We sell frame kits to teams and workshops that build their own large first-person-view racing quadcopters.
We need a bare X-class racing quadcopter frame. Our customers add motors, boards, camera and battery.

1. **Layout:** four motors on a square, 850 mm between opposite motor axes, for 13-inch (330 mm) propellers.
2. **Motors:** four M3 or M4 screws on a 25 to 30 mm circle or a 19 × 19 mm square, with bases up to 50 mm across. A motor must go on and come off a finished frame.
3. **Thrust:** 50 N upward at each motor, all four at once. No motor may rise more than 10 mm.
4. **Battery:** 2 kg, or 100 N in a hard climb, hung underneath on 20 mm straps, lengthwise or crosswise.
5. **Boards:** 30.5 mm square pattern for M3 and 20 mm for M2, with at least 18 mm of clear height.
6. **Camera:** 28 mm wide, up to 26 mm high, reaching up to 10 mm behind its pivot. It has two M2 screws a side, 6 mm apart. It must tilt through 30 degrees and be guarded in a crash. An action camera may be added above, on a 20 mm strap or an M3 screw.
7. **Leads:** three per motor, up to 5 mm thick, guarded along the arms.
8. **Mass:** 504 g with all hardware.
9. **Repair:** one damaged arm comes off with hand tools while the other three stay on.
10. **Use:** outdoors, with dust, wet grass, steady vibration and frequent crashes.
11. **Supply:** 300 a year, as a middle-priced product. The maker routes sheet and machines small metal parts. It has no budget for moulds or dies, and it cannot work carbon fibre.

---

**What the thrust asks of an arm**

1. **Load case.** Each motor stands 425 mm from the hub's centre and 850/√2 = 601 mm from its neighbours, so 330 mm propellers leave 271 mm between tips. I put the outer root bolt 96 mm from the centre. The bending there is 50 × (425 − 96) = 16,450 N mm, and this sizes the arm.

2. **Square aluminium tube, 20 × 20 mm.** Two alternatives lose:
   - A flat laminate arm, 20 wide (modulus about 8 GPa), would have to be 16 thick to keep its rise near 10 mm: 50 × 320.5³ / (3 × 8,000 × 6,827) = 10 mm. Four would weigh 4 × 375 × 20 × 16 × 0.0014 = 672 g, more than the whole frame may.
   - A laminate tube would rise 15 mm with a 1 mm wall, by the same sum. With 2 mm it would rise 8.7 mm, but four would weigh 4 × 375 × 144 × 0.0014 = 302 g.

   The 6061-T6 tube bends 50 × 320.5³ / (3 × 69,000 × 2,411) = 3.3 mm. Its flat faces also keep the motor upright without a clamp.

3. **Wall of 0.5 mm.** Four such tubes weigh about 155 g. A 1 mm wall would take about 305 g, well over half the mass target. At the outer root bolt, with the holes taken out, the stress is 16,450 × 10 / 2,012 = 82 MPa, against a yield of about 240. The flat wall buckles near 3.6 × 69,000 × (0.5/19)² = 172 MPa and sees 66 at the end of the hub.

4. **A sleeve at every bolt.** So thin a wall would bow in under a bolt's clamp. Each bolt therefore passes through a turned aluminium sleeve bonded inside the tube. The 6.5 mm root sleeves leave (19 − 6.5)/2 = 6.25 mm in each corner of the tube, and the 5 mm leads run there.

**Holding four arms with flat sheet**

5. **Two hub plates, 20 mm apart.** A single plate would take the arm's moment in its own bending. Even 10 mm thick it would see 16,450 / (20 × 10²/6) = 49 MPa, and it would weigh two thirds more than two plates of 3 mm. Two plates take it as a couple of 50 × 345 / 20 = 863 N. On a lobe's net section of 47 mm² that is 18 MPa. The gap between the plates also houses the boards.

6. **Phenolic laminate, 3 mm.** It is routed without tooling, and it doesn't conduct, so the boards can't short on the hub plates.

7. **Friction is to carry the couple.** Two M4 bolts stand 32 mm apart on each arm. At 2 N m each clamps about 2 / (0.2 × 0.004) = 2,500 N, so a face holds 2 × 2,500 × 0.2 = 1,000 N against 863.

8. **Side plates close the socket.** Two plates per arm key over tabs on the hub plates, and a cross bolt clamps them to the tube. They take torque and side blows. The lobes are 19.9 mm wide, so the side plates grip the tube and not the lobe.

**A motor that comes off a closed box**

9. **A box of four keyed plates.** The motor can't be screwed straight to the tube: on a 30 mm circle its screws stand 10.6 mm off the centreline, and the tube ends at 10. The top plate of the box widens to about 29 mm under the motor. Its four diagonal slots, 4.2 mm wide, cover the 25 to 30 mm circles and the 19 mm square.

10. **Access from below.** The bottom plate narrows to a 10 mm spine. The side plates have scallops for the screw heads, and 2 mm pockets inside them. A ball-ended key then reaches every motor screw at 10 degrees or less. The pockets make the side plates handed, which I accept.

**Guarding the camera without trapping it**

11. **Two milled aluminium plates, 28.2 mm apart.** They are trapped between the hub plates at the nose. Tabs key into the top plate and a toe into the bottom one. The camera sits between webs 1.5 mm thick, which its screws can draw in over the 0.2 mm of play. An arc slot gives the 30 degrees of tilt.

12. **A 2 mm laminate roof.** It slopes 28 degrees and has a standoff at each end. A strap slot and an M3 hole in each camera plate serve the action camera.

**Battery and bought parts**

13. **Strap slots of 21 × 2 mm.** The bottom plate has four, so the battery hangs either way. The top plate has none, as a slot at its rear would leave a strip of only 4.5 mm behind it. With one arm loaded I estimate that strip's lasting limit at 58 N against 50. A more cautious estimate with all four arms pulling puts it at its limit from 104 N of the 200. Without the slot, 23 mm of plate runs from the centre hole to the rear edge.

14. **Bolts 32 mm long.** Two plates and a tube make 26 mm, and the M4 flange nut is 4.6 high. A 30 mm bolt would end inside the nut; 32 leaves 1.4 mm, two pitches. The same length serves the M3 bolts with lock nuts.

**Making 300 a year**

- The 27 laminate plates of a frame are routed. Slot corners are relieved for the round cutter.
- Tubes are sawn and drilled in one jig that stops on the root end, then deburred by hand and anodised.
- Camera plates are milled from 3 mm sheet and anodised.
- Sleeves and standoffs are turned; the standoffs are also tapped and anodised.
- The hub plates and the top and bottom plates of the motor boxes have a 1 mm bevel inside each point, which leads the tube in.

**Order of assembly and service**

1. Screw the two rear standoffs to the bottom plate.
2. Build the cage round its roof and two standoffs, with one side slack, and set it on the bottom plate.
3. Slide the top plate forward under the cage's overhang, lower it onto the tabs and tighten the cage.
4. Bond the sleeves into the tubes, the deepest first, with a pin through the bolt holes.
5. Key each motor box together, slide in its tube, then tighten it.
6. Push two side plates over the tabs of each lobe pair, slide in the arm and fit its three bolts. The bolts locate the arm, as the socket has no stop.
7. Fit the flange nuts and the last rear screws. Thread lock goes on the root bolts and standoff screws.

To change an arm, undo its three M4 bolts and pull it out. The cross bolts beside the cage need a ball-ended key.

**Check against the brief**

- **Layout:** met, 850 mm, with 271 mm between propeller tips.
- **Motors:** the screw patterns are met, and a 50 mm base lies flat between the raised ends of the side plates. Getting the screws into the closed box is to be tested, as their heads must tip in edge-on through a 5 mm gap beside the spine.
- **Thrust:** by its nominal stress the tube stays below yield, 82 MPa against 240, but its life isn't shown. The edge of a bolt hole sees two to three times that stress, so a fatigue sum there must come before release. The hub is missed, as no sum yet shows that it carries all 200 N, and both it and the motor boxes are to be tested. The top plate is stronger without strap slots, but I haven't worked out by how much. Before any frame is sold or flown, a new sum must show that both hub plates, with their holes and the bottom plate's slots, carry all 200 N with a margin. Any stiffening that this sum calls for isn't in the model. The first frame must be proof-loaded on all four arms.
- **Root joint:** to be tested. The 1,000 N against 863 rests on a friction coefficient of 0.2 and on correct tightening. The laminate also creeps under the bolt heads, and a 14% loss of clamp would let the joint slip, so the clamp that lasts must be worked out.
- **Rise:** to be tested; about 6.5 mm estimated, half of it in the hub. With 0.3 kg at the tip the arm then swings at √(7,700/0.3)/2π = 25 Hz, which the flight controller must be tuned for.
- **Battery:** straps met; the 100 N is to be tested in the same proof load.
- **Boards:** met, both patterns in both plates, 20 mm clear.
- **Camera:** met at the stated size. One 28 mm high may reach only 9 mm behind the pivot. Crash strength is to be tested.
- **Action camera:** met, with 22 mm strap slots and M3 holes.
- **Leads:** met in the tube; the bend into it under the motor is to be tested.
- **Mass:** missed. I estimate 570 g, 13% over. Thinner hub plates would save some of it, but the hub has no strength to spare. I see no cheap way to save 66 g, so I ask the buyer: would 570 g still be acceptable?
- **Repair:** met, three bolts an arm, once its motor leads are disconnected.
- **Outdoor use:** to be tested. The frame is open and drains, but a thin tube will dent in a hard crash. A dented wall buckles sooner, so the kit must tell its users to change such an arm before flying again.
- **Supply:** the plates need no moulds, dies or carbon fibre, but the tube isn't shown to be stock. So thin a wall may need a special section, and thus a die, so a stock source must be found first. The bolts need one too, as 32 mm falls between the standard 30 and 35. Cost: not costed.

design.py (build123d, millimetres) builds the pieces and their assembly, and ends with product, the parts list, where each made piece names the folder of its shop programs.

FILE: design.py
"""X-class racing quadcopter frame, 850 mm, as sold: no motors, boards or camera. The nose points to -y."""
import math

from build123d import *


# Stock; sheet and tube are taken within 0.1 of their sizes
LAMINATE = "phenolic laminate"
ALUMINIUM = "aluminium 6061-T6"
PLATE = 3
ROOF_PLATE = 2
TUBE, TUBE_CORNER, TUBE_LENGTH = 20, 1, 375
TUBE_WALL = 0.5

# Layout; distances run along an arm from the centre of the hub
DIAGONAL = 850
MOTOR_AT = DIAGONAL / 2
ARM_ANGLES = (45, 135, 225, 315)
TUBE_FROM = 34
ROOT_BOLTS, ROOT_CROSS = (64, 96), 78.5
M2_HOLE, M3_HOLE, M4_HOLE = 2.2, 3.2, 4.2

# Crush sleeves: every bolt through a tube clamps on one, and the motor leads pass in the tube's corners
ROOT_SLEEVE, BOX_SLEEVE, SLEEVE_EDGE = 6.5, 5, 0.2
BOND_LINE = 0.05  # epoxy at each end, cured with a pin through the bolt holes
SLEEVE_LENGTH = TUBE - 2 * TUBE_WALL - 2 * BOND_LINE

# Tab and slot joints
TAB, TAB_LEAD, SLOT_PLAY = 6, 0.5, 0.15
STOCK_PLAY = 0.15  # more on the outer side of a side plate's slots, for thick sheet on thick tube
SLOT_ROW = (TUBE + PLATE + STOCK_PLAY) / 2
LEAD_IN = 1  # bevel inside the point of each plate that a tube slides under
RELIEF, RELIEF_IN = 0.8, 0.5
LOBE = TUBE - 0.1  # so that the side plates clamp the tube and not the lobe
SIDE_HEIGHT = 31

# Hub; outlines are corners (x, y, radius), given for one half, from tail to nose
LOBE_END, LOBE_POINT = 99.5, 104.5
ROOT_TAB_PITCH = 24
BOARD_PATTERNS = ((30.5, M3_HOLE), (20, M2_HOLE))  # the standard 30.5 and 20 mm flight stack patterns
TOP_HOLE, BOTTOM_HOLE = 11, 10
STRAP_SLOT, STRAP_AT = (21, 2), 23  # for 20 mm straps
REAR_POSTS = ((14, 34.5), (-14, 34.5))
TOP_REAR = [(4, 28.5, 3), (11.5, 38.3, 5)]
TOP_WAIST = [(36.5, 16.5, 4), (29.5, 14, 4)]
TOP_WAIST_MIDDLE = (25.8, 0, 45)
TOP_NOSE = [(23, -62.5, 2), (11.5, -62.5, 2), (10, -55.5, 2)]
TOP_ROOTS = ((44, 10), (46, 12), (45, 4.5))  # where a lobe's edge begins, and its radius: rear, waist, nose
BOTTOM_TAIL = [(0, 77.5, 1), (21.3, 65, 1), (21.3, 61.5, 1), (19.8, 59.5, 2), (19.8, 38.8, 2)]
BOTTOM_NOSE = [(22.5, -85.5, 1), (0, -98.5, 1)]
BOTTOM_ROOTS = ((45, 6), (LOBE / 2, 48), (42, 5.5))
TAIL_CHEVRONS, TAIL_CHEVRON = (54.5, 66.5), (14.5, 4.5, 30)  # points; half width, slot width, sweep
NOSE_CHEVRONS, NOSE_CHEVRON = (-59.5, -71, -82.5), (9, 3, 45)
LEAD_HOLE, LEAD_HOLE_AT = (9, 6.5), -42

# Hub side plate
CHEEK_LENGTH, CHEEK_CORNER = 41, 3
CHEEK_END_NOTCH = (11, 4.3, 5.2)  # root from the middle, half width at root and mouth
CHEEK_EDGE_NOTCH = (10.7, 2.8, 6)

# Motor box; distances run outward from the motor axis
BOX_FROM, BOX_POINT, BOX_TIP = -51.5, -55, 37
BOX_BOLTS, BOX_CROSS = (-46, -30), -38
BOX_TABS = (-42.5, 29)
TIP_POST, CROSS_POST = 30, 23
TIP_NOTCH_RADIUS, TIP_NOTCH_ROOT = 8, 34
SHAFT_HOLE = 12
MOTOR_CIRCLES = (25, 30)  # motor bases with four M4 or M3 screws on a 25 to 30 mm circle, or on the 19 x 19 square
SEAT = [(17.5, LOBE / 2, 3), (12, 15.3, 4), (6, 13.2, 8)]
SPINE = [(18, LOBE / 2, 0.5), (16, 5, 2)]  # the motor screws and their key go in beside this waist
SIDE_STEP, EAR_RISE, FOOT_RISE = -23.5, (23, 24), (14.5, 22)  # the ends of the side plate's waist; a 50 mm motor base lies flat between the ears
SCALLOP, SCALLOP_AT = (11, 5), 10  # room for M4 heads under the motor
# A pocket inside, under each scallop, lets a motor screw into the closed box, and a ball-ended key reach it at 10 degrees or less
KEY_POCKET, KEY_POCKET_END, KEY_POCKET_DEPTH = (9, 2), -7, 2  # width and corner radius, lower end, depth

# Camera cage; corners are (y, height over the bottom plate, radius)
CAMERA, CAMERA_PLAY = 28, 0.2  # the full-size FPV camera, clamped between the webs by its M2 side screws
CAGE_INSIDE = CAMERA + CAMERA_PLAY
PINCH = 0.04  # a side: the cage screws draw the plates onto the roof's edges and the inner flanks of the hub's slots
CAGE_SLOT_AT = (CAGE_INSIDE + PLATE + SLOT_PLAY) / 2 + PINCH
CAGE_TABS = (-58, -43)
CAGE_TAB_GAP, CAGE_TAB_GAP_AT = 2, -50
JAW_END, TOE_END = -40, -83  # the jaw's end under the top plate
TOE_PLAY = 0.3  # behind the toe: the tabs alone locate the cage fore and aft
ROOF_PEAK, ROOF_SLOPE, ROOF_EDGE = (-75, 60), 28, 52
CAGE_BACK = [(-55, 36.3, 10), (-63.8, 31, 9), (-63.8, TUBE, 1)]
CAGE_FRONT = [(-85.5, -PLATE, 0.5), (-101.5, 12, 2), (-102.7, 14.8, 2), (-92, 33.5, 0.5), (-84, 34.5, 5), (-81, 48.5, 25)]
HORN_RADIUS = 3.5
WINDOW = [(-93, 13.5, 2), (-85, 30, 7), (-72, 30, 7), (-69.5, 5, 6), (-79, 3.7, 7)]
WEB_EDGE = [(-87, 9.3, 1), (-85.5, 16.5, 2), (-81.5, 16.5, 1), (-79.5, 20.5, 2.5), (-70.9, 19, 1)]
WEB = 1.5
WEB_HOLE, WEB_HOLE_AT = 8, (-75.3, 10)
JAW_WINDOW, JAW_WINDOW_AT = (20, 13, 3), (-53.5, 10)  # lightens the jaw
CAMERA_PIVOT = (-78, 16.7)  # the full tilt is free for a camera 26 high that reaches 10 behind the pivot, or 28 high and 9 behind
CAMERA_ARC = (6, 205, 30)  # radius, start, sweep
EYE = [(-74.8, 47.3, 2), (-62.5, 40.8, 1), (-67.5, 35.2, 4.5), (-74, 36, 4.5)]
# from the peak: down the slope, and under the top edge
ROOF_TAB_AT, ROOF_SUNK, ROOF_TAB, ROOF_LENGTH = 19.5, 2.8, 8, 25
ROOF_SLOT = ROOF_TAB - 0.5  # between the centres of its round ends, which stop the tab
CAGE_STRAP_AT, CAGE_STRAP = (20.5, 7.3), (22, 2.5)
CAGE_POSTS = ((-74, 53), (-44, 39.5))  # a standoff ties the plates at each end of the roof
HOLDER_HOLE = (-78, 35.5)  # for the M3 screw of an action-camera holder

# Standoff
M3, M3_CORE, M3_PITCH = 3, 2.5, 0.5
STANDOFF, STANDOFF_EDGE, STANDOFF_THREAD = 5, 0.3, 7  # bore and threads

# Bought parts; M3 is tightened to 0.4 N m, and M4 to 2 N m, at which friction holds an arm at full thrust
M4, M4_PITCH = 4, 0.7
BOLT_LENGTH = 32  # two pitches or more stand out of every nut
SCREW_LENGTH = 8
CAP_HEAD, CAP_KEY = (7, 4), (3, 2.2)
BUTTON_HEAD, BUTTON_RIM, BUTTON_CROWN, BUTTON_KEY = (5.7, 1.65), 0.25, 2.6, (2, 1.1)
LOCK_NUT, LOCK_COLLAR = (5.5, 2.4), (5.2, 4)
FLANGE_NUT, FLANGE = (7, 4.6), (10, 0.8)

THRUST = 50  # one motor at full throttle
BATTERY = 100  # a 2 kg pack in a 5 g climb

FACE = TUBE / 2 + PLATE  # outer face of any plate round a tube, from the tube's axis
MID = BOLT_LENGTH - FACE  # the frame rests on the ends of its upright bolts
UP = (Align.CENTER, Align.CENTER, Align.MIN)
DOWN = (Align.CENTER, Align.CENTER, Align.MAX)


def contour(corners):
    """A face through corners (x, y, radius)."""
    with BuildSketch() as face:
        Polygon(*[c[:2] for c in corners], align=None)
        for x, y, radius in corners:
            if radius:
                fillet(face.vertices().sort_by_distance((x, y, 0))[0], radius)
    return face.sketch


def about_x(half):
    return half + [(x, -y, r) for x, y, r in reversed(half) if y]


def about_y(half):
    return half + [(-x, y, r) for x, y, r in reversed(half) if x]


def lobe(angle, first, last):
    """The corners of a hub lobe, clockwise from root to root."""
    c, s, half = math.cos(math.radians(angle)), math.sin(math.radians(angle)), LOBE / 2
    corners = ((*first, half), (LOBE_END, 1, half), (LOBE_POINT, 1, 0), (LOBE_END, 1, -half), (*last, -half))
    return [(r * c - u * s, r * s + u * c, radius) for r, radius, u in corners]


def down_roof(along, under):
    """A place on the camera plate, measured from the peak down the slope and under the top edge."""
    return Pos(*ROOF_PEAK) * Rot(0, 0, -ROOF_SLOPE) * Pos(along, -under)


def tab_pair(width=TAB, across=LOBE, span=2 * FACE):
    """A tab on each edge of a strip, and the reliefs at their roots."""
    with BuildSketch() as tabs:
        RectangleRounded(width, span, TAB_LEAD)
    with BuildSketch() as reliefs:
        with GridLocations(width + 2 * RELIEF_IN, across + 2 * RELIEF_IN, 2, 2):
            Circle(RELIEF)
    return tabs.sketch, reliefs.sketch


def keyed_slot(length, extra=0):
    """The slot for a tab, with relieved corners."""
    length, width = length + SLOT_PLAY, PLATE + SLOT_PLAY + extra
    with BuildSketch() as slot:
        Rectangle(length, width)
        with GridLocations(length - 2 * RELIEF_IN, width - 2 * RELIEF_IN, 2, 2):
            Circle(RELIEF)
    return slot.sketch


def chevron(half, width, sweep):
    """A V-shaped slot that points to +y."""
    drop, thick = half * math.tan(math.radians(sweep)), width / 2 / math.cos(math.radians(sweep))
    return contour(about_y([(0, thick, 1), (half, thick - drop, 1), (half, -thick - drop, 0.9), (0, -thick, 0.5)]))


def hub_points():
    """The point of each lobe, its x outward."""
    return [Rot(0, 0, angle) * Pos(LOBE_POINT, 0, 0) for angle in ARM_ANGLES]


def box_points():
    return [Pos(BOX_POINT, 0, 0) * Rot(0, 0, 180)]


def lead_in():
    """What a bevel across a plate's point takes off its upper face, which lies on the tube."""
    with BuildPart() as wedge:
        with BuildSketch(Plane.XZ):
            Polygon((-LEAD_IN, PLATE), (0, PLATE - LEAD_IN), (0, PLATE), align=None)
        extrude(amount=TUBE / 2, both=True)
    return wedge.part


def key_pockets():
    """The two pockets in a motor side plate; they open into the scallops."""
    width, radius = KEY_POCKET
    top = TUBE / 2 - SCALLOP[1] / 2 + radius
    with BuildSketch() as pockets:
        with Locations(*[(x, (top + KEY_POCKET_END) / 2) for x in (-SCALLOP_AT, SCALLOP_AT)]):
            RectangleRounded(width, top - KEY_POCKET_END, radius)
    return pockets.sketch


def hub_blank(half):
    """What both hub plates share: tabbed lobes, root bolt holes, board patterns and rear standoff holes."""
    tabs, reliefs = tab_pair()
    with BuildSketch() as blank:
        add(contour(about_y(half)))
        with PolarLocations(ROOT_CROSS, len(ARM_ANGLES), ARM_ANGLES[0]):
            with GridLocations(ROOT_TAB_PITCH, 0, 2, 1):
                add(tabs)
                add(reliefs, mode=Mode.SUBTRACT)
        for radius in ROOT_BOLTS:
            with PolarLocations(radius, len(ARM_ANGLES), ARM_ANGLES[0]):
                Circle(M4_HOLE / 2, mode=Mode.SUBTRACT)
        for pitch, hole in BOARD_PATTERNS:
            with GridLocations(pitch, pitch, 2, 2):
                Circle(hole / 2, mode=Mode.SUBTRACT)
        with Locations(*REAR_POSTS):
            Circle(M3_HOLE / 2, mode=Mode.SUBTRACT)
    return blank.sketch


def box_blank(edge):
    """What both plates of a motor box share: pointed root, notched tip, tabs and bolt holes."""
    tabs, reliefs = tab_pair()
    with BuildSketch() as blank:
        add(contour(about_x([(BOX_POINT, 0, 6), (BOX_FROM, LOBE / 2, 1), *edge, (BOX_TIP, LOBE / 2, 1)])))
        with Locations((TIP_NOTCH_ROOT + TIP_NOTCH_RADIUS, 0)):
            Circle(TIP_NOTCH_RADIUS, mode=Mode.SUBTRACT)
        with Locations(*[(x, 0) for x in BOX_TABS]):
            add(tabs)
            add(reliefs, mode=Mode.SUBTRACT)
        with Locations(*[(x, 0) for x in (*BOX_BOLTS, TIP_POST)]):
            Circle(M3_HOLE / 2, mode=Mode.SUBTRACT)
    return blank.sketch


def make_hub_top_plate():
    rear, side, nose = TOP_ROOTS
    waist, bevel = about_x([*TOP_WAIST, TOP_WAIST_MIDDLE]), lead_in()
    with BuildPart() as plate:
        extrude(hub_blank([*TOP_REAR, *lobe(ARM_ANGLES[0], rear, side), *waist, *lobe(ARM_ANGLES[-1], side, nose), *TOP_NOSE]), PLATE)
        with BuildSketch():
            Circle(TOP_HOLE / 2)
            with Locations(*[Pos(x, sum(CAGE_TABS) / 2) * Rot(0, 0, 90) for x in (CAGE_SLOT_AT, -CAGE_SLOT_AT)]):
                add(keyed_slot(CAGE_TABS[1] - CAGE_TABS[0]))
        extrude(amount=PLATE, mode=Mode.SUBTRACT)
        with Locations(*hub_points()):
            add(bevel, mode=Mode.SUBTRACT)
    return plate.part


def make_hub_bottom_plate():
    rear, waist, nose = BOTTOM_ROOTS
    notch = 4 * PLATE  # open to the front, for the toe of a camera plate
    bevel = lead_in()
    with BuildPart() as plate:
        extrude(hub_blank([*BOTTOM_TAIL, *lobe(ARM_ANGLES[0], rear, waist), *lobe(ARM_ANGLES[-1], waist, nose)[1:], *BOTTOM_NOSE]), PLATE)
        with BuildSketch():
            Circle(BOTTOM_HOLE / 2)
            with PolarLocations(STRAP_AT, 4):
                SlotOverall(*STRAP_SLOT, rotation=90)
            with Locations((0, LEAD_HOLE_AT)):
                SlotOverall(*LEAD_HOLE, rotation=90)
            with Locations(*[(0, y) for y in TAIL_CHEVRONS]):
                add(chevron(*TAIL_CHEVRON))
            with Locations(*[Pos(0, y) * Rot(0, 0, 180) for y in NOSE_CHEVRONS]):
                add(chevron(*NOSE_CHEVRON))
            with Locations(*[Pos(x, TOE_END + TOE_PLAY - (notch + SLOT_PLAY) / 2) * Rot(0, 0, 90) for x in (CAGE_SLOT_AT, -CAGE_SLOT_AT)]):
                add(keyed_slot(notch))
        extrude(amount=PLATE, mode=Mode.SUBTRACT)
        with Locations(*hub_points()):
            add(bevel, mode=Mode.SUBTRACT)
    return plate.part


def make_hub_side_plate():
    end, edge = CHEEK_LENGTH / 2, SIDE_HEIGHT / 2
    (end_root, end_narrow, end_wide), (edge_root, edge_narrow, edge_wide) = CHEEK_END_NOTCH, CHEEK_EDGE_NOTCH
    quarter = [(edge_narrow, edge_root, 3), (edge_wide, edge, 1), (end, edge, CHEEK_CORNER), (end, end_wide, 2), (end_root, end_narrow, 4)]
    with BuildPart() as plate:
        extrude(contour(about_y(about_x(quarter))), PLATE)
        with BuildSketch():
            Circle(M4_HOLE / 2)
            with GridLocations(ROOT_TAB_PITCH, 2 * SLOT_ROW, 2, 2):
                add(keyed_slot(TAB, STOCK_PLAY))
        extrude(amount=PLATE, mode=Mode.SUBTRACT)
    return plate.part


def make_motor_top_plate():
    (inner, outer), bevel = MOTOR_CIRCLES, lead_in()
    with BuildPart() as plate:
        extrude(box_blank(about_y(SEAT)[::-1]), PLATE)
        with BuildSketch():
            Circle(SHAFT_HOLE / 2)
            with PolarLocations((inner + outer) / 4, 4, 45):
                SlotCenterToCenter((outer - inner) / 2, M4_HOLE)
        extrude(amount=PLATE, mode=Mode.SUBTRACT)
        with Locations(*box_points()):
            add(bevel, mode=Mode.SUBTRACT)
    return plate.part


def make_motor_bottom_plate():
    bevel = lead_in()
    with BuildPart() as plate:
        extrude(box_blank(about_y(SPINE)[::-1]), PLATE)
        with Locations(*box_points()):
            add(bevel, mode=Mode.SUBTRACT)
    return plate.part


def make_motor_side_plate():
    edge, waist = SIDE_HEIGHT / 2, TUBE / 2
    (width, depth), draft = SCALLOP, 1
    scallops = [(x + along, waist - down, radius) for x in (-SCALLOP_AT, SCALLOP_AT)
                for along, down, radius in ((-width / 2, 0, 0.5), (draft - width / 2, depth, 2), (width / 2 - draft, depth, 2), (width / 2, 0, 0.5))]
    top = [(BOX_FROM, edge, 1), (SIDE_STEP, edge, 0.5), (SIDE_STEP, waist, 1.5), *scallops, (EAR_RISE[0], waist, 1), (EAR_RISE[1], edge, 1), (BOX_TIP, edge, 1.5)]
    bottom = [(BOX_TIP, -edge, 1.5), (FOOT_RISE[1], -edge, 2), (FOOT_RISE[0], -waist, 12), (SIDE_STEP, -waist, 1), (SIDE_STEP, -edge, 0.5), (BOX_FROM, -edge, 1)]
    with BuildPart() as plate:
        extrude(contour(top + bottom), PLATE)
        with BuildSketch():
            with Locations(*[(x, side * SLOT_ROW) for x in BOX_TABS for side in (1, -1)]):
                add(keyed_slot(TAB, STOCK_PLAY))
            with Locations((BOX_CROSS, 0), (CROSS_POST, 0)):
                Circle(M3_HOLE / 2)
        extrude(amount=PLATE, mode=Mode.SUBTRACT)
        with BuildSketch(Plane.XY.offset(PLATE)):
            add(key_pockets())
        extrude(amount=-KEY_POCKET_DEPTH, mode=Mode.SUBTRACT)
    return plate.part


def make_motor_side_plate_mirrored():
    with BuildPart() as plate:
        add(make_motor_side_plate())
        mirror(about=Plane.XZ, mode=Mode.REPLACE)
    return plate.part


def tube_holes():
    """Upright holes and cross holes of a tube: (distance from its root end, diameter)."""
    upright = [(r - TUBE_FROM, M4_HOLE) for r in ROOT_BOLTS] + [(MOTOR_AT + x - TUBE_FROM, M3_HOLE) for x in BOX_BOLTS]
    return upright, [(ROOT_CROSS - TUBE_FROM, M4_HOLE), (MOTOR_AT + BOX_CROSS - TUBE_FROM, M3_HOLE)]


def make_arm_tube():
    with BuildPart() as tube:
        with BuildSketch(Plane.YZ):
            RectangleRounded(TUBE, TUBE, TUBE_CORNER)
            RectangleRounded(TUBE - 2 * TUBE_WALL, TUBE - 2 * TUBE_WALL, TUBE_CORNER - TUBE_WALL, mode=Mode.SUBTRACT)
        extrude(amount=TUBE_LENGTH)
        for plane, holes in zip((Plane.XY, Plane.XZ), tube_holes()):
            with BuildSketch(plane):
                for x, hole in holes:
                    with Locations((x, 0)):
                        Circle(hole / 2)
            extrude(amount=TUBE, both=True, mode=Mode.SUBTRACT)
    return tube.part


def sleeve(outside, bore):
    with BuildPart() as bush:
        Cylinder(outside / 2, SLEEVE_LENGTH, align=UP)
        chamfer(bush.edges().filter_by(GeomType.CIRCLE), SLEEVE_EDGE)
        Hole(bore / 2)
    return bush.part


def make_root_sleeve():
    return sleeve(ROOT_SLEEVE, M4_HOLE)


def make_box_sleeve():
    return sleeve(BOX_SLEEVE, M3_HOLE)


def make_camera_plate_left():
    """The jaw is trapped between the hub plates; its tabs key into the top plate and its toe into the bottom plate."""
    front, rear = CAGE_TABS
    top, gap = TUBE + PLATE, CAGE_TAB_GAP / 2
    horn = down_roof(ROOF_EDGE, 0).position
    jaw = [(front, TUBE, 0), (front, top, TAB_LEAD), (CAGE_TAB_GAP_AT - gap, top, TAB_LEAD), (CAGE_TAB_GAP_AT - gap, TUBE, 0.9),
           (CAGE_TAB_GAP_AT + gap, TUBE, 0.9), (CAGE_TAB_GAP_AT + gap, top, TAB_LEAD), (rear, top, TAB_LEAD), (rear, TUBE, 0),
           (JAW_END, TUBE, 0.5), (JAW_END, 0, 1), (TOE_END, 0, 0), (TOE_END, -PLATE, TAB_LEAD)]
    with BuildPart() as plate:
        with BuildSketch():
            add(contour([(*ROOF_PEAK, 0.5), (horn.X, horn.Y, HORN_RADIUS), *CAGE_BACK, *jaw, *CAGE_FRONT]))
            with Locations((front - RELIEF_IN, TUBE + RELIEF_IN), (rear + RELIEF_IN, TUBE + RELIEF_IN), (TOE_END + RELIEF_IN, -RELIEF_IN)):
                Circle(RELIEF, mode=Mode.SUBTRACT)
        extrude(amount=PLATE)
        with BuildSketch(Plane.XY.offset(WEB)):
            add(contour(WINDOW))
        extrude(amount=PLATE, mode=Mode.SUBTRACT)
        with BuildSketch():
            add(contour([*WINDOW[:3], *WEB_EDGE[::-1]]))
            add(contour(EYE))
            with Locations(WEB_HOLE_AT):
                Circle(WEB_HOLE / 2)
            with Locations(JAW_WINDOW_AT):
                RectangleRounded(*JAW_WINDOW)
            with Locations(CAMERA_PIVOT):
                Circle(M2_HOLE / 2)
            with BuildLine(mode=Mode.PRIVATE) as tilt:
                CenterArc(CAMERA_PIVOT, *CAMERA_ARC)
            SlotArc(tilt.edge(), M2_HOLE)
            with Locations(down_roof(ROOF_TAB_AT, ROOF_SUNK)):
                SlotCenterToCenter(ROOF_SLOT, ROOF_PLATE + SLOT_PLAY)
            with Locations(down_roof(*CAGE_STRAP_AT)):
                SlotOverall(*CAGE_STRAP)
            with Locations(*CAGE_POSTS, HOLDER_HOLE):
                Circle(M3_HOLE / 2)
        extrude(amount=PLATE, mode=Mode.SUBTRACT)
    return plate.part


def make_camera_plate_right():
    with BuildPart() as plate:
        add(make_camera_plate_left())
        mirror(about=Plane.YZ, mode=Mode.REPLACE)
    return plate.part


def make_cage_roof():
    width = CAGE_INSIDE + 2 * PINCH
    tabs, reliefs = tab_pair(ROOF_TAB, width, CAGE_INSIDE + 2 * PLATE)
    with BuildPart() as roof:
        with BuildSketch():
            RectangleRounded(ROOF_LENGTH, width, 1)
            add(tabs)
            add(reliefs, mode=Mode.SUBTRACT)
        extrude(amount=ROOF_PLATE)
    return roof.part


def make_root_bolt():
    (head, height), (key, deep) = CAP_HEAD, CAP_KEY
    with BuildPart() as bolt:
        Cylinder(head / 2, height, align=UP)
        Cylinder(M4 / 2, BOLT_LENGTH, align=DOWN)
        rims = bolt.edges().filter_by(GeomType.CIRCLE).sort_by(Axis.Z)
        chamfer([rims[0], rims[-1]], M4 / 10)
        with BuildSketch(Plane.XY.offset(height)):
            RegularPolygon(key / 2, 6, major_radius=False)
        extrude(amount=-deep, mode=Mode.SUBTRACT)
    return bolt.part


def button_screw(length):
    (head, height), (key, deep), lead = BUTTON_HEAD, BUTTON_KEY, M3 / 10
    with BuildPart() as screw:
        with BuildSketch(Plane.XZ):
            with BuildLine():
                Polyline((BUTTON_CROWN / 2, height), (0, height), (0, -length), (M3 / 2 - lead, -length), (M3 / 2, lead - length), (M3 / 2, 0), (head / 2, 0), (head / 2, BUTTON_RIM))
                RadiusArc((BUTTON_CROWN / 2, height), (head / 2, BUTTON_RIM), M3)
            make_face()
        revolve(axis=Axis.Z)
        with BuildSketch(Plane.XY.offset(height)):
            RegularPolygon(key / 2, 6, major_radius=False)
        extrude(amount=-deep, mode=Mode.SUBTRACT)
    return screw.part


def make_box_bolt():
    return button_screw(BOLT_LENGTH)


def make_standoff_screw():
    return button_screw(SCREW_LENGTH)


def make_lock_nut():
    (flats, height), (collar, total) = LOCK_NUT, LOCK_COLLAR
    with BuildPart() as nut:
        with BuildSketch():
            RegularPolygon(flats / 2, 6, major_radius=False)
        extrude(amount=height)
        Cylinder(collar / 2, total, align=UP)
        fillet(nut.edges().sort_by(Axis.Z)[-1], 0.6)
        Hole(M3 / 2)
    return nut.part


def make_flange_nut():
    (flats, height), (flange, rim) = FLANGE_NUT, FLANGE
    with BuildPart() as nut:
        with BuildSketch():
            RegularPolygon(flats / 2, 6, major_radius=False)
        extrude(amount=height)
        Cone(flats / 2 - 0.2 + height * math.sqrt(3), flats / 2 - 0.2, height, align=UP, mode=Mode.INTERSECT)
        Cylinder(flange / 2, rim, align=UP)
        with Locations((0, 0, rim)):
            Cone(flange / 2, flats / 2 - 0.2, rim, align=UP)
        Hole(M4 / 2)
    return nut.part


def tapped_post(length):
    with BuildPart() as post:
        Cylinder(STANDOFF / 2, length, align=UP)
        chamfer(post.edges().filter_by(GeomType.CIRCLE), STANDOFF_EDGE)
        Hole(M3_CORE / 2)
        with Locations(Pos(0, 0, length), Rot(180, 0, 0)):
            Hole(M3 / 2, STANDOFF_THREAD)
    return post.part


def make_standoff():
    return tapped_post(TUBE)


def make_cage_standoff():
    return tapped_post(CAGE_INSIDE)


def beside(x, side, out):
    """A place on one side of an arm, its z pointing away from the tube."""
    return Pos(x, side * out, 0) * Rot(-90 * side, 0, 0)


def side_plate(x, side):
    """A plate on one side of an arm, its upper face on the tube."""
    return Pos(x, side * FACE, 0) * Rot(90 * side, 0, 0)


if __name__ == "__main__":
    tube, cheek = make_arm_tube(), make_hub_side_plate()
    motor_top, motor_bottom, motor_side = make_motor_top_plate(), make_motor_bottom_plate(), make_motor_side_plate()
    root_bolt, flange_nut, box_bolt, lock_nut = make_root_bolt(), make_flange_nut(), make_box_bolt(), make_lock_nut()
    standoff, cage_standoff, screw = make_standoff(), make_cage_standoff(), make_standoff_screw()
    motor_side_mirrored, root_sleeve, box_sleeve = make_motor_side_plate_mirrored(), make_root_sleeve(), make_box_sleeve()

    hub, flip, sides = Pos(0, 0, MID), Rot(180, 0, 0), (1, -1)
    arms = [hub * Rot(0, 0, angle) for angle in ARM_ANGLES]
    boxes = [arm * Pos(MOTOR_AT, 0, 0) for arm in arms]
    root_heads = (-1, 1, 1, -1)  # the side of each arm that faces forward
    box_heads = (1, -1, 1, -1)  # the side that faces the centre line
    left_plate = Plane((CAGE_INSIDE / 2, 0, MID - TUBE / 2), (0, 1, 0), (1, 0, 0)).location
    right_plate = Plane((-CAGE_INSIDE / 2, 0, MID - TUBE / 2), (0, -1, 0), (-1, 0, 0)).location
    roof = left_plate * down_roof(ROOF_TAB_AT, ROOF_SUNK + ROOF_PLATE / 2) * Pos(0, 0, -CAGE_INSIDE / 2) * Rot(-90, 0, 0)

    assembly = Compound(children=[
        hub * Pos(0, 0, -FACE) * make_hub_bottom_plate(),  # Hub bottom plate-1
        hub * Pos(0, 0, FACE) * Rot(0, 180, 0) * make_hub_top_plate(),  # Hub top plate-1
        left_plate * make_camera_plate_left(),  # Camera plate left-1
        right_plate * make_camera_plate_right(),  # Camera plate right-1
        roof * make_cage_roof(),  # Cage roof-1
        *[arm * Pos(TUBE_FROM, 0, 0) * tube for arm in arms],  # Arm tube
        *[arm * side_plate(ROOT_CROSS, side) * cheek for arm in arms for side in sides],  # Hub side plate
        *[box * Pos(0, 0, FACE) * flip * motor_top for box in boxes],  # Motor top plate
        *[box * Pos(0, 0, -FACE) * motor_bottom for box in boxes],  # Motor bottom plate
        *[box * side_plate(0, 1) * motor_side for box in boxes],  # Motor side plate
        *[box * side_plate(0, -1) * motor_side_mirrored for box in boxes],  # Motor side plate, mirrored
        *[arm * Pos(r, 0, -SLEEVE_LENGTH / 2) * root_sleeve for arm in arms for r in ROOT_BOLTS],  # Root sleeve
        *[arm * beside(ROOT_CROSS, 1, -SLEEVE_LENGTH / 2) * root_sleeve for arm in arms],  # Root sleeve
        *[box * Pos(x, 0, -SLEEVE_LENGTH / 2) * box_sleeve for box in boxes for x in BOX_BOLTS],  # Box sleeve
        *[box * beside(BOX_CROSS, 1, -SLEEVE_LENGTH / 2) * box_sleeve for box in boxes],  # Box sleeve
        *[arm * Pos(r, 0, FACE) * root_bolt for arm in arms for r in ROOT_BOLTS],  # Root bolt, thread lock
        *[arm * beside(ROOT_CROSS, side, FACE) * root_bolt for arm, side in zip(arms, root_heads)],  # Root bolt, thread lock
        *[arm * Pos(r, 0, -FACE) * flip * flange_nut for arm in arms for r in ROOT_BOLTS],  # Flange nut
        *[arm * beside(ROOT_CROSS, -side, FACE) * flange_nut for arm, side in zip(arms, root_heads)],  # Flange nut
        *[box * Pos(x, 0, FACE) * box_bolt for box in boxes for x in BOX_BOLTS],  # Box bolt
        *[box * beside(BOX_CROSS, side, FACE) * box_bolt for box, side in zip(boxes, box_heads)],  # Box bolt
        *[box * Pos(x, 0, -FACE) * flip * lock_nut for box in boxes for x in BOX_BOLTS],  # Lock nut
        *[box * beside(BOX_CROSS, -side, FACE) * lock_nut for box, side in zip(boxes, box_heads)],  # Lock nut
        *[box * Pos(TIP_POST, 0, -TUBE / 2) * standoff for box in boxes],  # Standoff
        *[box * beside(CROSS_POST, 1, -TUBE / 2) * standoff for box in boxes],  # Standoff
        *[hub * Pos(x, y, -TUBE / 2) * standoff for x, y in REAR_POSTS],  # Standoff
        *[left_plate * Pos(*post, -CAGE_INSIDE) * cage_standoff for post in CAGE_POSTS],  # Cage standoff
        *[box * turn * Pos(TIP_POST, 0, FACE) * screw for box in boxes for turn in (Rot(), flip)],  # Standoff screw, thread lock
        *[box * beside(CROSS_POST, side, FACE) * screw for box in boxes for side in sides],  # Standoff screw, thread lock
        *[hub * Pos(x, y, 0) * turn * Pos(0, 0, FACE) * screw for turn in (Rot(), flip) for x, y in REAR_POSTS],  # Standoff screw, thread lock
        *[plate * Pos(hand * y, h, PLATE) * screw for plate, hand in ((left_plate, 1), (right_plate, -1)) for y, h in CAGE_POSTS],  # Standoff screw, thread lock
    ])

    def copies(name, *numbers):
        return [f"{name}-{n}" for n in numbers]

    def put(names, way, travel):
        return {"put": names, "from": [round(v, 6) for v in way], "travel": travel}

    def directions(n):
        """Outward along arm n, and to its left."""
        angle = math.radians(ARM_ANGLES[n - 1])
        return Vector(math.cos(angle), math.sin(angle), 0), Vector(-math.sin(angle), math.cos(angle), 0)

    above, below, count = (0, 0, 1), (0, 0, -1), len(ARM_ANGLES)
    bolt_name, screw_name = "Root bolt, thread lock", "Standoff screw, thread lock"  # medium strength

    def at_bolts(name, n):
        """The copies at one end of arm n, from the hub outward: upright, across, upright."""
        return copies(name, 2 * n - 1, 2 * count + n, 2 * n)

    def tube_group(n):
        """The sleeves go in from the ends of the tube, the deepest first."""
        outward, _ = directions(n)
        return {"group": f"tube {n}", "steps": [
            {"put": copies("Arm tube", n)},
            *[put([name], -outward, 70) for name in reversed(at_bolts("Root sleeve", n))],
            *[put([name], outward, 40) for name in at_bolts("Box sleeve", n)]]}

    def arm_group(n):
        """A motor box is keyed together, takes its tube, and only then is bolted tight."""
        (outward, left), head, pair = directions(n), box_heads[n - 1], (2 * n - 1, 2 * n)
        return {"group": f"arm {n}", "steps": [
            {"put": copies("Motor bottom plate", n)},
            put(copies("Standoff", n), above, 25),
            put(copies(screw_name, pair[1]), below, 15),
            put(copies("Motor top plate", n), above, 25),
            put(copies("Motor side plate", n), left, 15),
            put(copies("Standoff", count + n), -left, 30),
            put(copies(screw_name, 2 * count + pair[0]), left, 15),
            put(copies("Motor side plate, mirrored", n), -left, 15),
            put([f"@tube {n}"], -outward, 45),
            put(copies("Box bolt", *pair), above, 35),
            put(copies("Box bolt", 2 * count + n), left * head, 35),
            put(copies(screw_name, 2 * count + pair[1]), -left, 15),
            put(copies(screw_name, pair[0]), above, 15),
            put(copies("Lock nut", 2 * count + n), -left * head, 10),
            put(copies("Lock nut", *pair), below, 10)]}

    def arm_root(n):
        """Two side plates make a socket of the lobes, and the arm slides in under the loose top plate."""
        (outward, left), head, pair = directions(n), root_heads[n - 1], (2 * n - 1, 2 * n)
        return [
            put(copies("Hub side plate", pair[0]), left, 6),
            put(copies("Hub side plate", pair[1]), -left, 6),
            put([f"@arm {n}"], outward, 80),
            put(copies(bolt_name, *pair), above, 35),
            put(copies(bolt_name, 2 * count + n), left * head, BOLT_LENGTH + 0.5)]

    def root_nuts(n):
        """With all four arms in, a straight socket turns the nuts; a ball-ended key holds the two bolts beside the cage."""
        (_, left), head = directions(n), root_heads[n - 1]
        return [
            put(copies("Flange nut", 2 * n - 1, 2 * n), below, 10),
            put(copies("Flange nut", 2 * count + n), -left * head, 10)]

    def carbon(folder):
        return {"folder": folder, "material": LAMINATE, "finish": "#44464f plastic"}

    def aluminium(folder, finish="black anodised"):
        return {"folder": folder, "material": ALUMINIUM, "finish": finish}

    def close_length(outside, length):
        rim = outside / 2 - 0.5
        return {"general": "ISO 2768-mK", "datums": [[rim, 0, 0]], "features": [{"at": [rim, 0, length], "place": 0.05}]}

    numbers = range(1, count + 1)
    product = {
        "name": "X-class racing quadcopter frame",
        "yearly": 300,
        "pieces": {
            "Hub bottom plate": carbon("hub_bottom_plate"),
            "Hub top plate": carbon("hub_top_plate"),
            "Hub side plate": carbon("hub_side_plate"),
            "Arm tube": aluminium("arm_tube", "#44464f anodised"),
            "Root sleeve": aluminium("root_sleeve", "aluminium"),
            "Box sleeve": aluminium("box_sleeve", "aluminium"),
            "Motor top plate": carbon("motor_top_plate"),
            "Motor bottom plate": carbon("motor_bottom_plate"),
            "Motor side plate": carbon("motor_side_plate"),
            "Motor side plate, mirrored": carbon("motor_side_plate_mirrored"),
            "Cage roof": carbon("cage_roof"),
            "Camera plate left": aluminium("camera_plate_left"),
            "Camera plate right": aluminium("camera_plate_right"),
            "Standoff": aluminium("standoff"),
            "Cage standoff": aluminium("cage_standoff"),
            bolt_name: {"bought": f"ISO4762 M4x{BOLT_LENGTH}", "finish": "blackened steel"},
            "Box bolt": {"bought": f"ISO7380 M3x{BOLT_LENGTH}", "finish": "blackened steel"},
            screw_name: {"bought": "ISO7380 M3x8", "finish": "blackened steel"},
            "Lock nut": {"bought": "ISO10511 M3", "finish": "zinc steel"},
            "Flange nut": {"bought": "flange nut M4, smooth, class 8, zinc plated", "material": "steel, class 8", "finish": "zinc steel",
                           "grams": 1.46, "threads": [{"male": False, "d": M4, "pitch": M4_PITCH, "from": [0, 0, 0], "to": [0, 0, FLANGE_NUT[1]]}]},
        },
        "bodies": {"frame": ["Hub bottom plate-1"]},
        "joins": [[name, f"Arm tube-{n}", "glue"] for n in numbers for kind in ("Root sleeve", "Box sleeve") for name in at_bolts(kind, n)],
        "joints": [],  # the frame is rigid: rotors and camera tilt come with the buyer's parts
        "order": [
            {"put": ["Hub bottom plate-1"]},
            put(copies("Standoff", 9, 10), above, 25),
            put(copies(screw_name, 19, 20), below, 15),
            {"group": "cage", "steps": [
                {"put": ["Camera plate right-1"]},
                put(copies("Cage standoff", 1, 2), (1, 0, 0), 10),
                put(copies(screw_name, 23, 24), (-1, 0, 0), 15),
                put(["Cage roof-1"], (1, 0, 0), 10),
                put(["Camera plate left-1"], (1, 0, 0), 10),
                put(copies(screw_name, 21, 22), (1, 0, 0), 15)]},  # these two stay slack until the top plate is on
            put(["@cage"], above, 30),
            {"put": ["Hub top plate-1"], "path": [[0, 0, PLATE + 0.5], [0, 30, 0], [0, 0, 50]]},
            *[tube_group(n) for n in numbers],
            *[arm_group(n) for n in numbers],
            *[step for n in numbers for step in arm_root(n)],
            *[step for n in numbers for step in root_nuts(n)],
            put(copies(screw_name, 17, 18), above, 15),
        ],
        "tolerances": {"Standoff": close_length(STANDOFF, TUBE), "Cage standoff": close_length(STANDOFF, CAGE_INSIDE),
                       "Root sleeve": close_length(ROOT_SLEEVE, SLEEVE_LENGTH), "Box sleeve": close_length(BOX_SLEEVE, SLEEVE_LENGTH)},
        "show": [{"move": {}, "seconds": 6}],
        "carries": [{"on": ["Hub bottom plate-1"], "newtons": BATTERY}],
        "spec": {
            "grams": 503.9,
            "mates": [*[[plate, f"holes {pitch}"] for plate in ("Hub bottom plate-1", "Hub top plate-1") for pitch, _ in BOARD_PATTERNS],
                      *[["Motor top plate-1", f"PCD {circle}"] for circle in MOTOR_CIRCLES]],
            "loads": [{"on": f"Motor top plate-{n}", "newtons": THRUST, "way": above, "at": (box * Pos(0, 0, FACE)).position} for n, box in zip(numbers, boxes)],
        },
    }
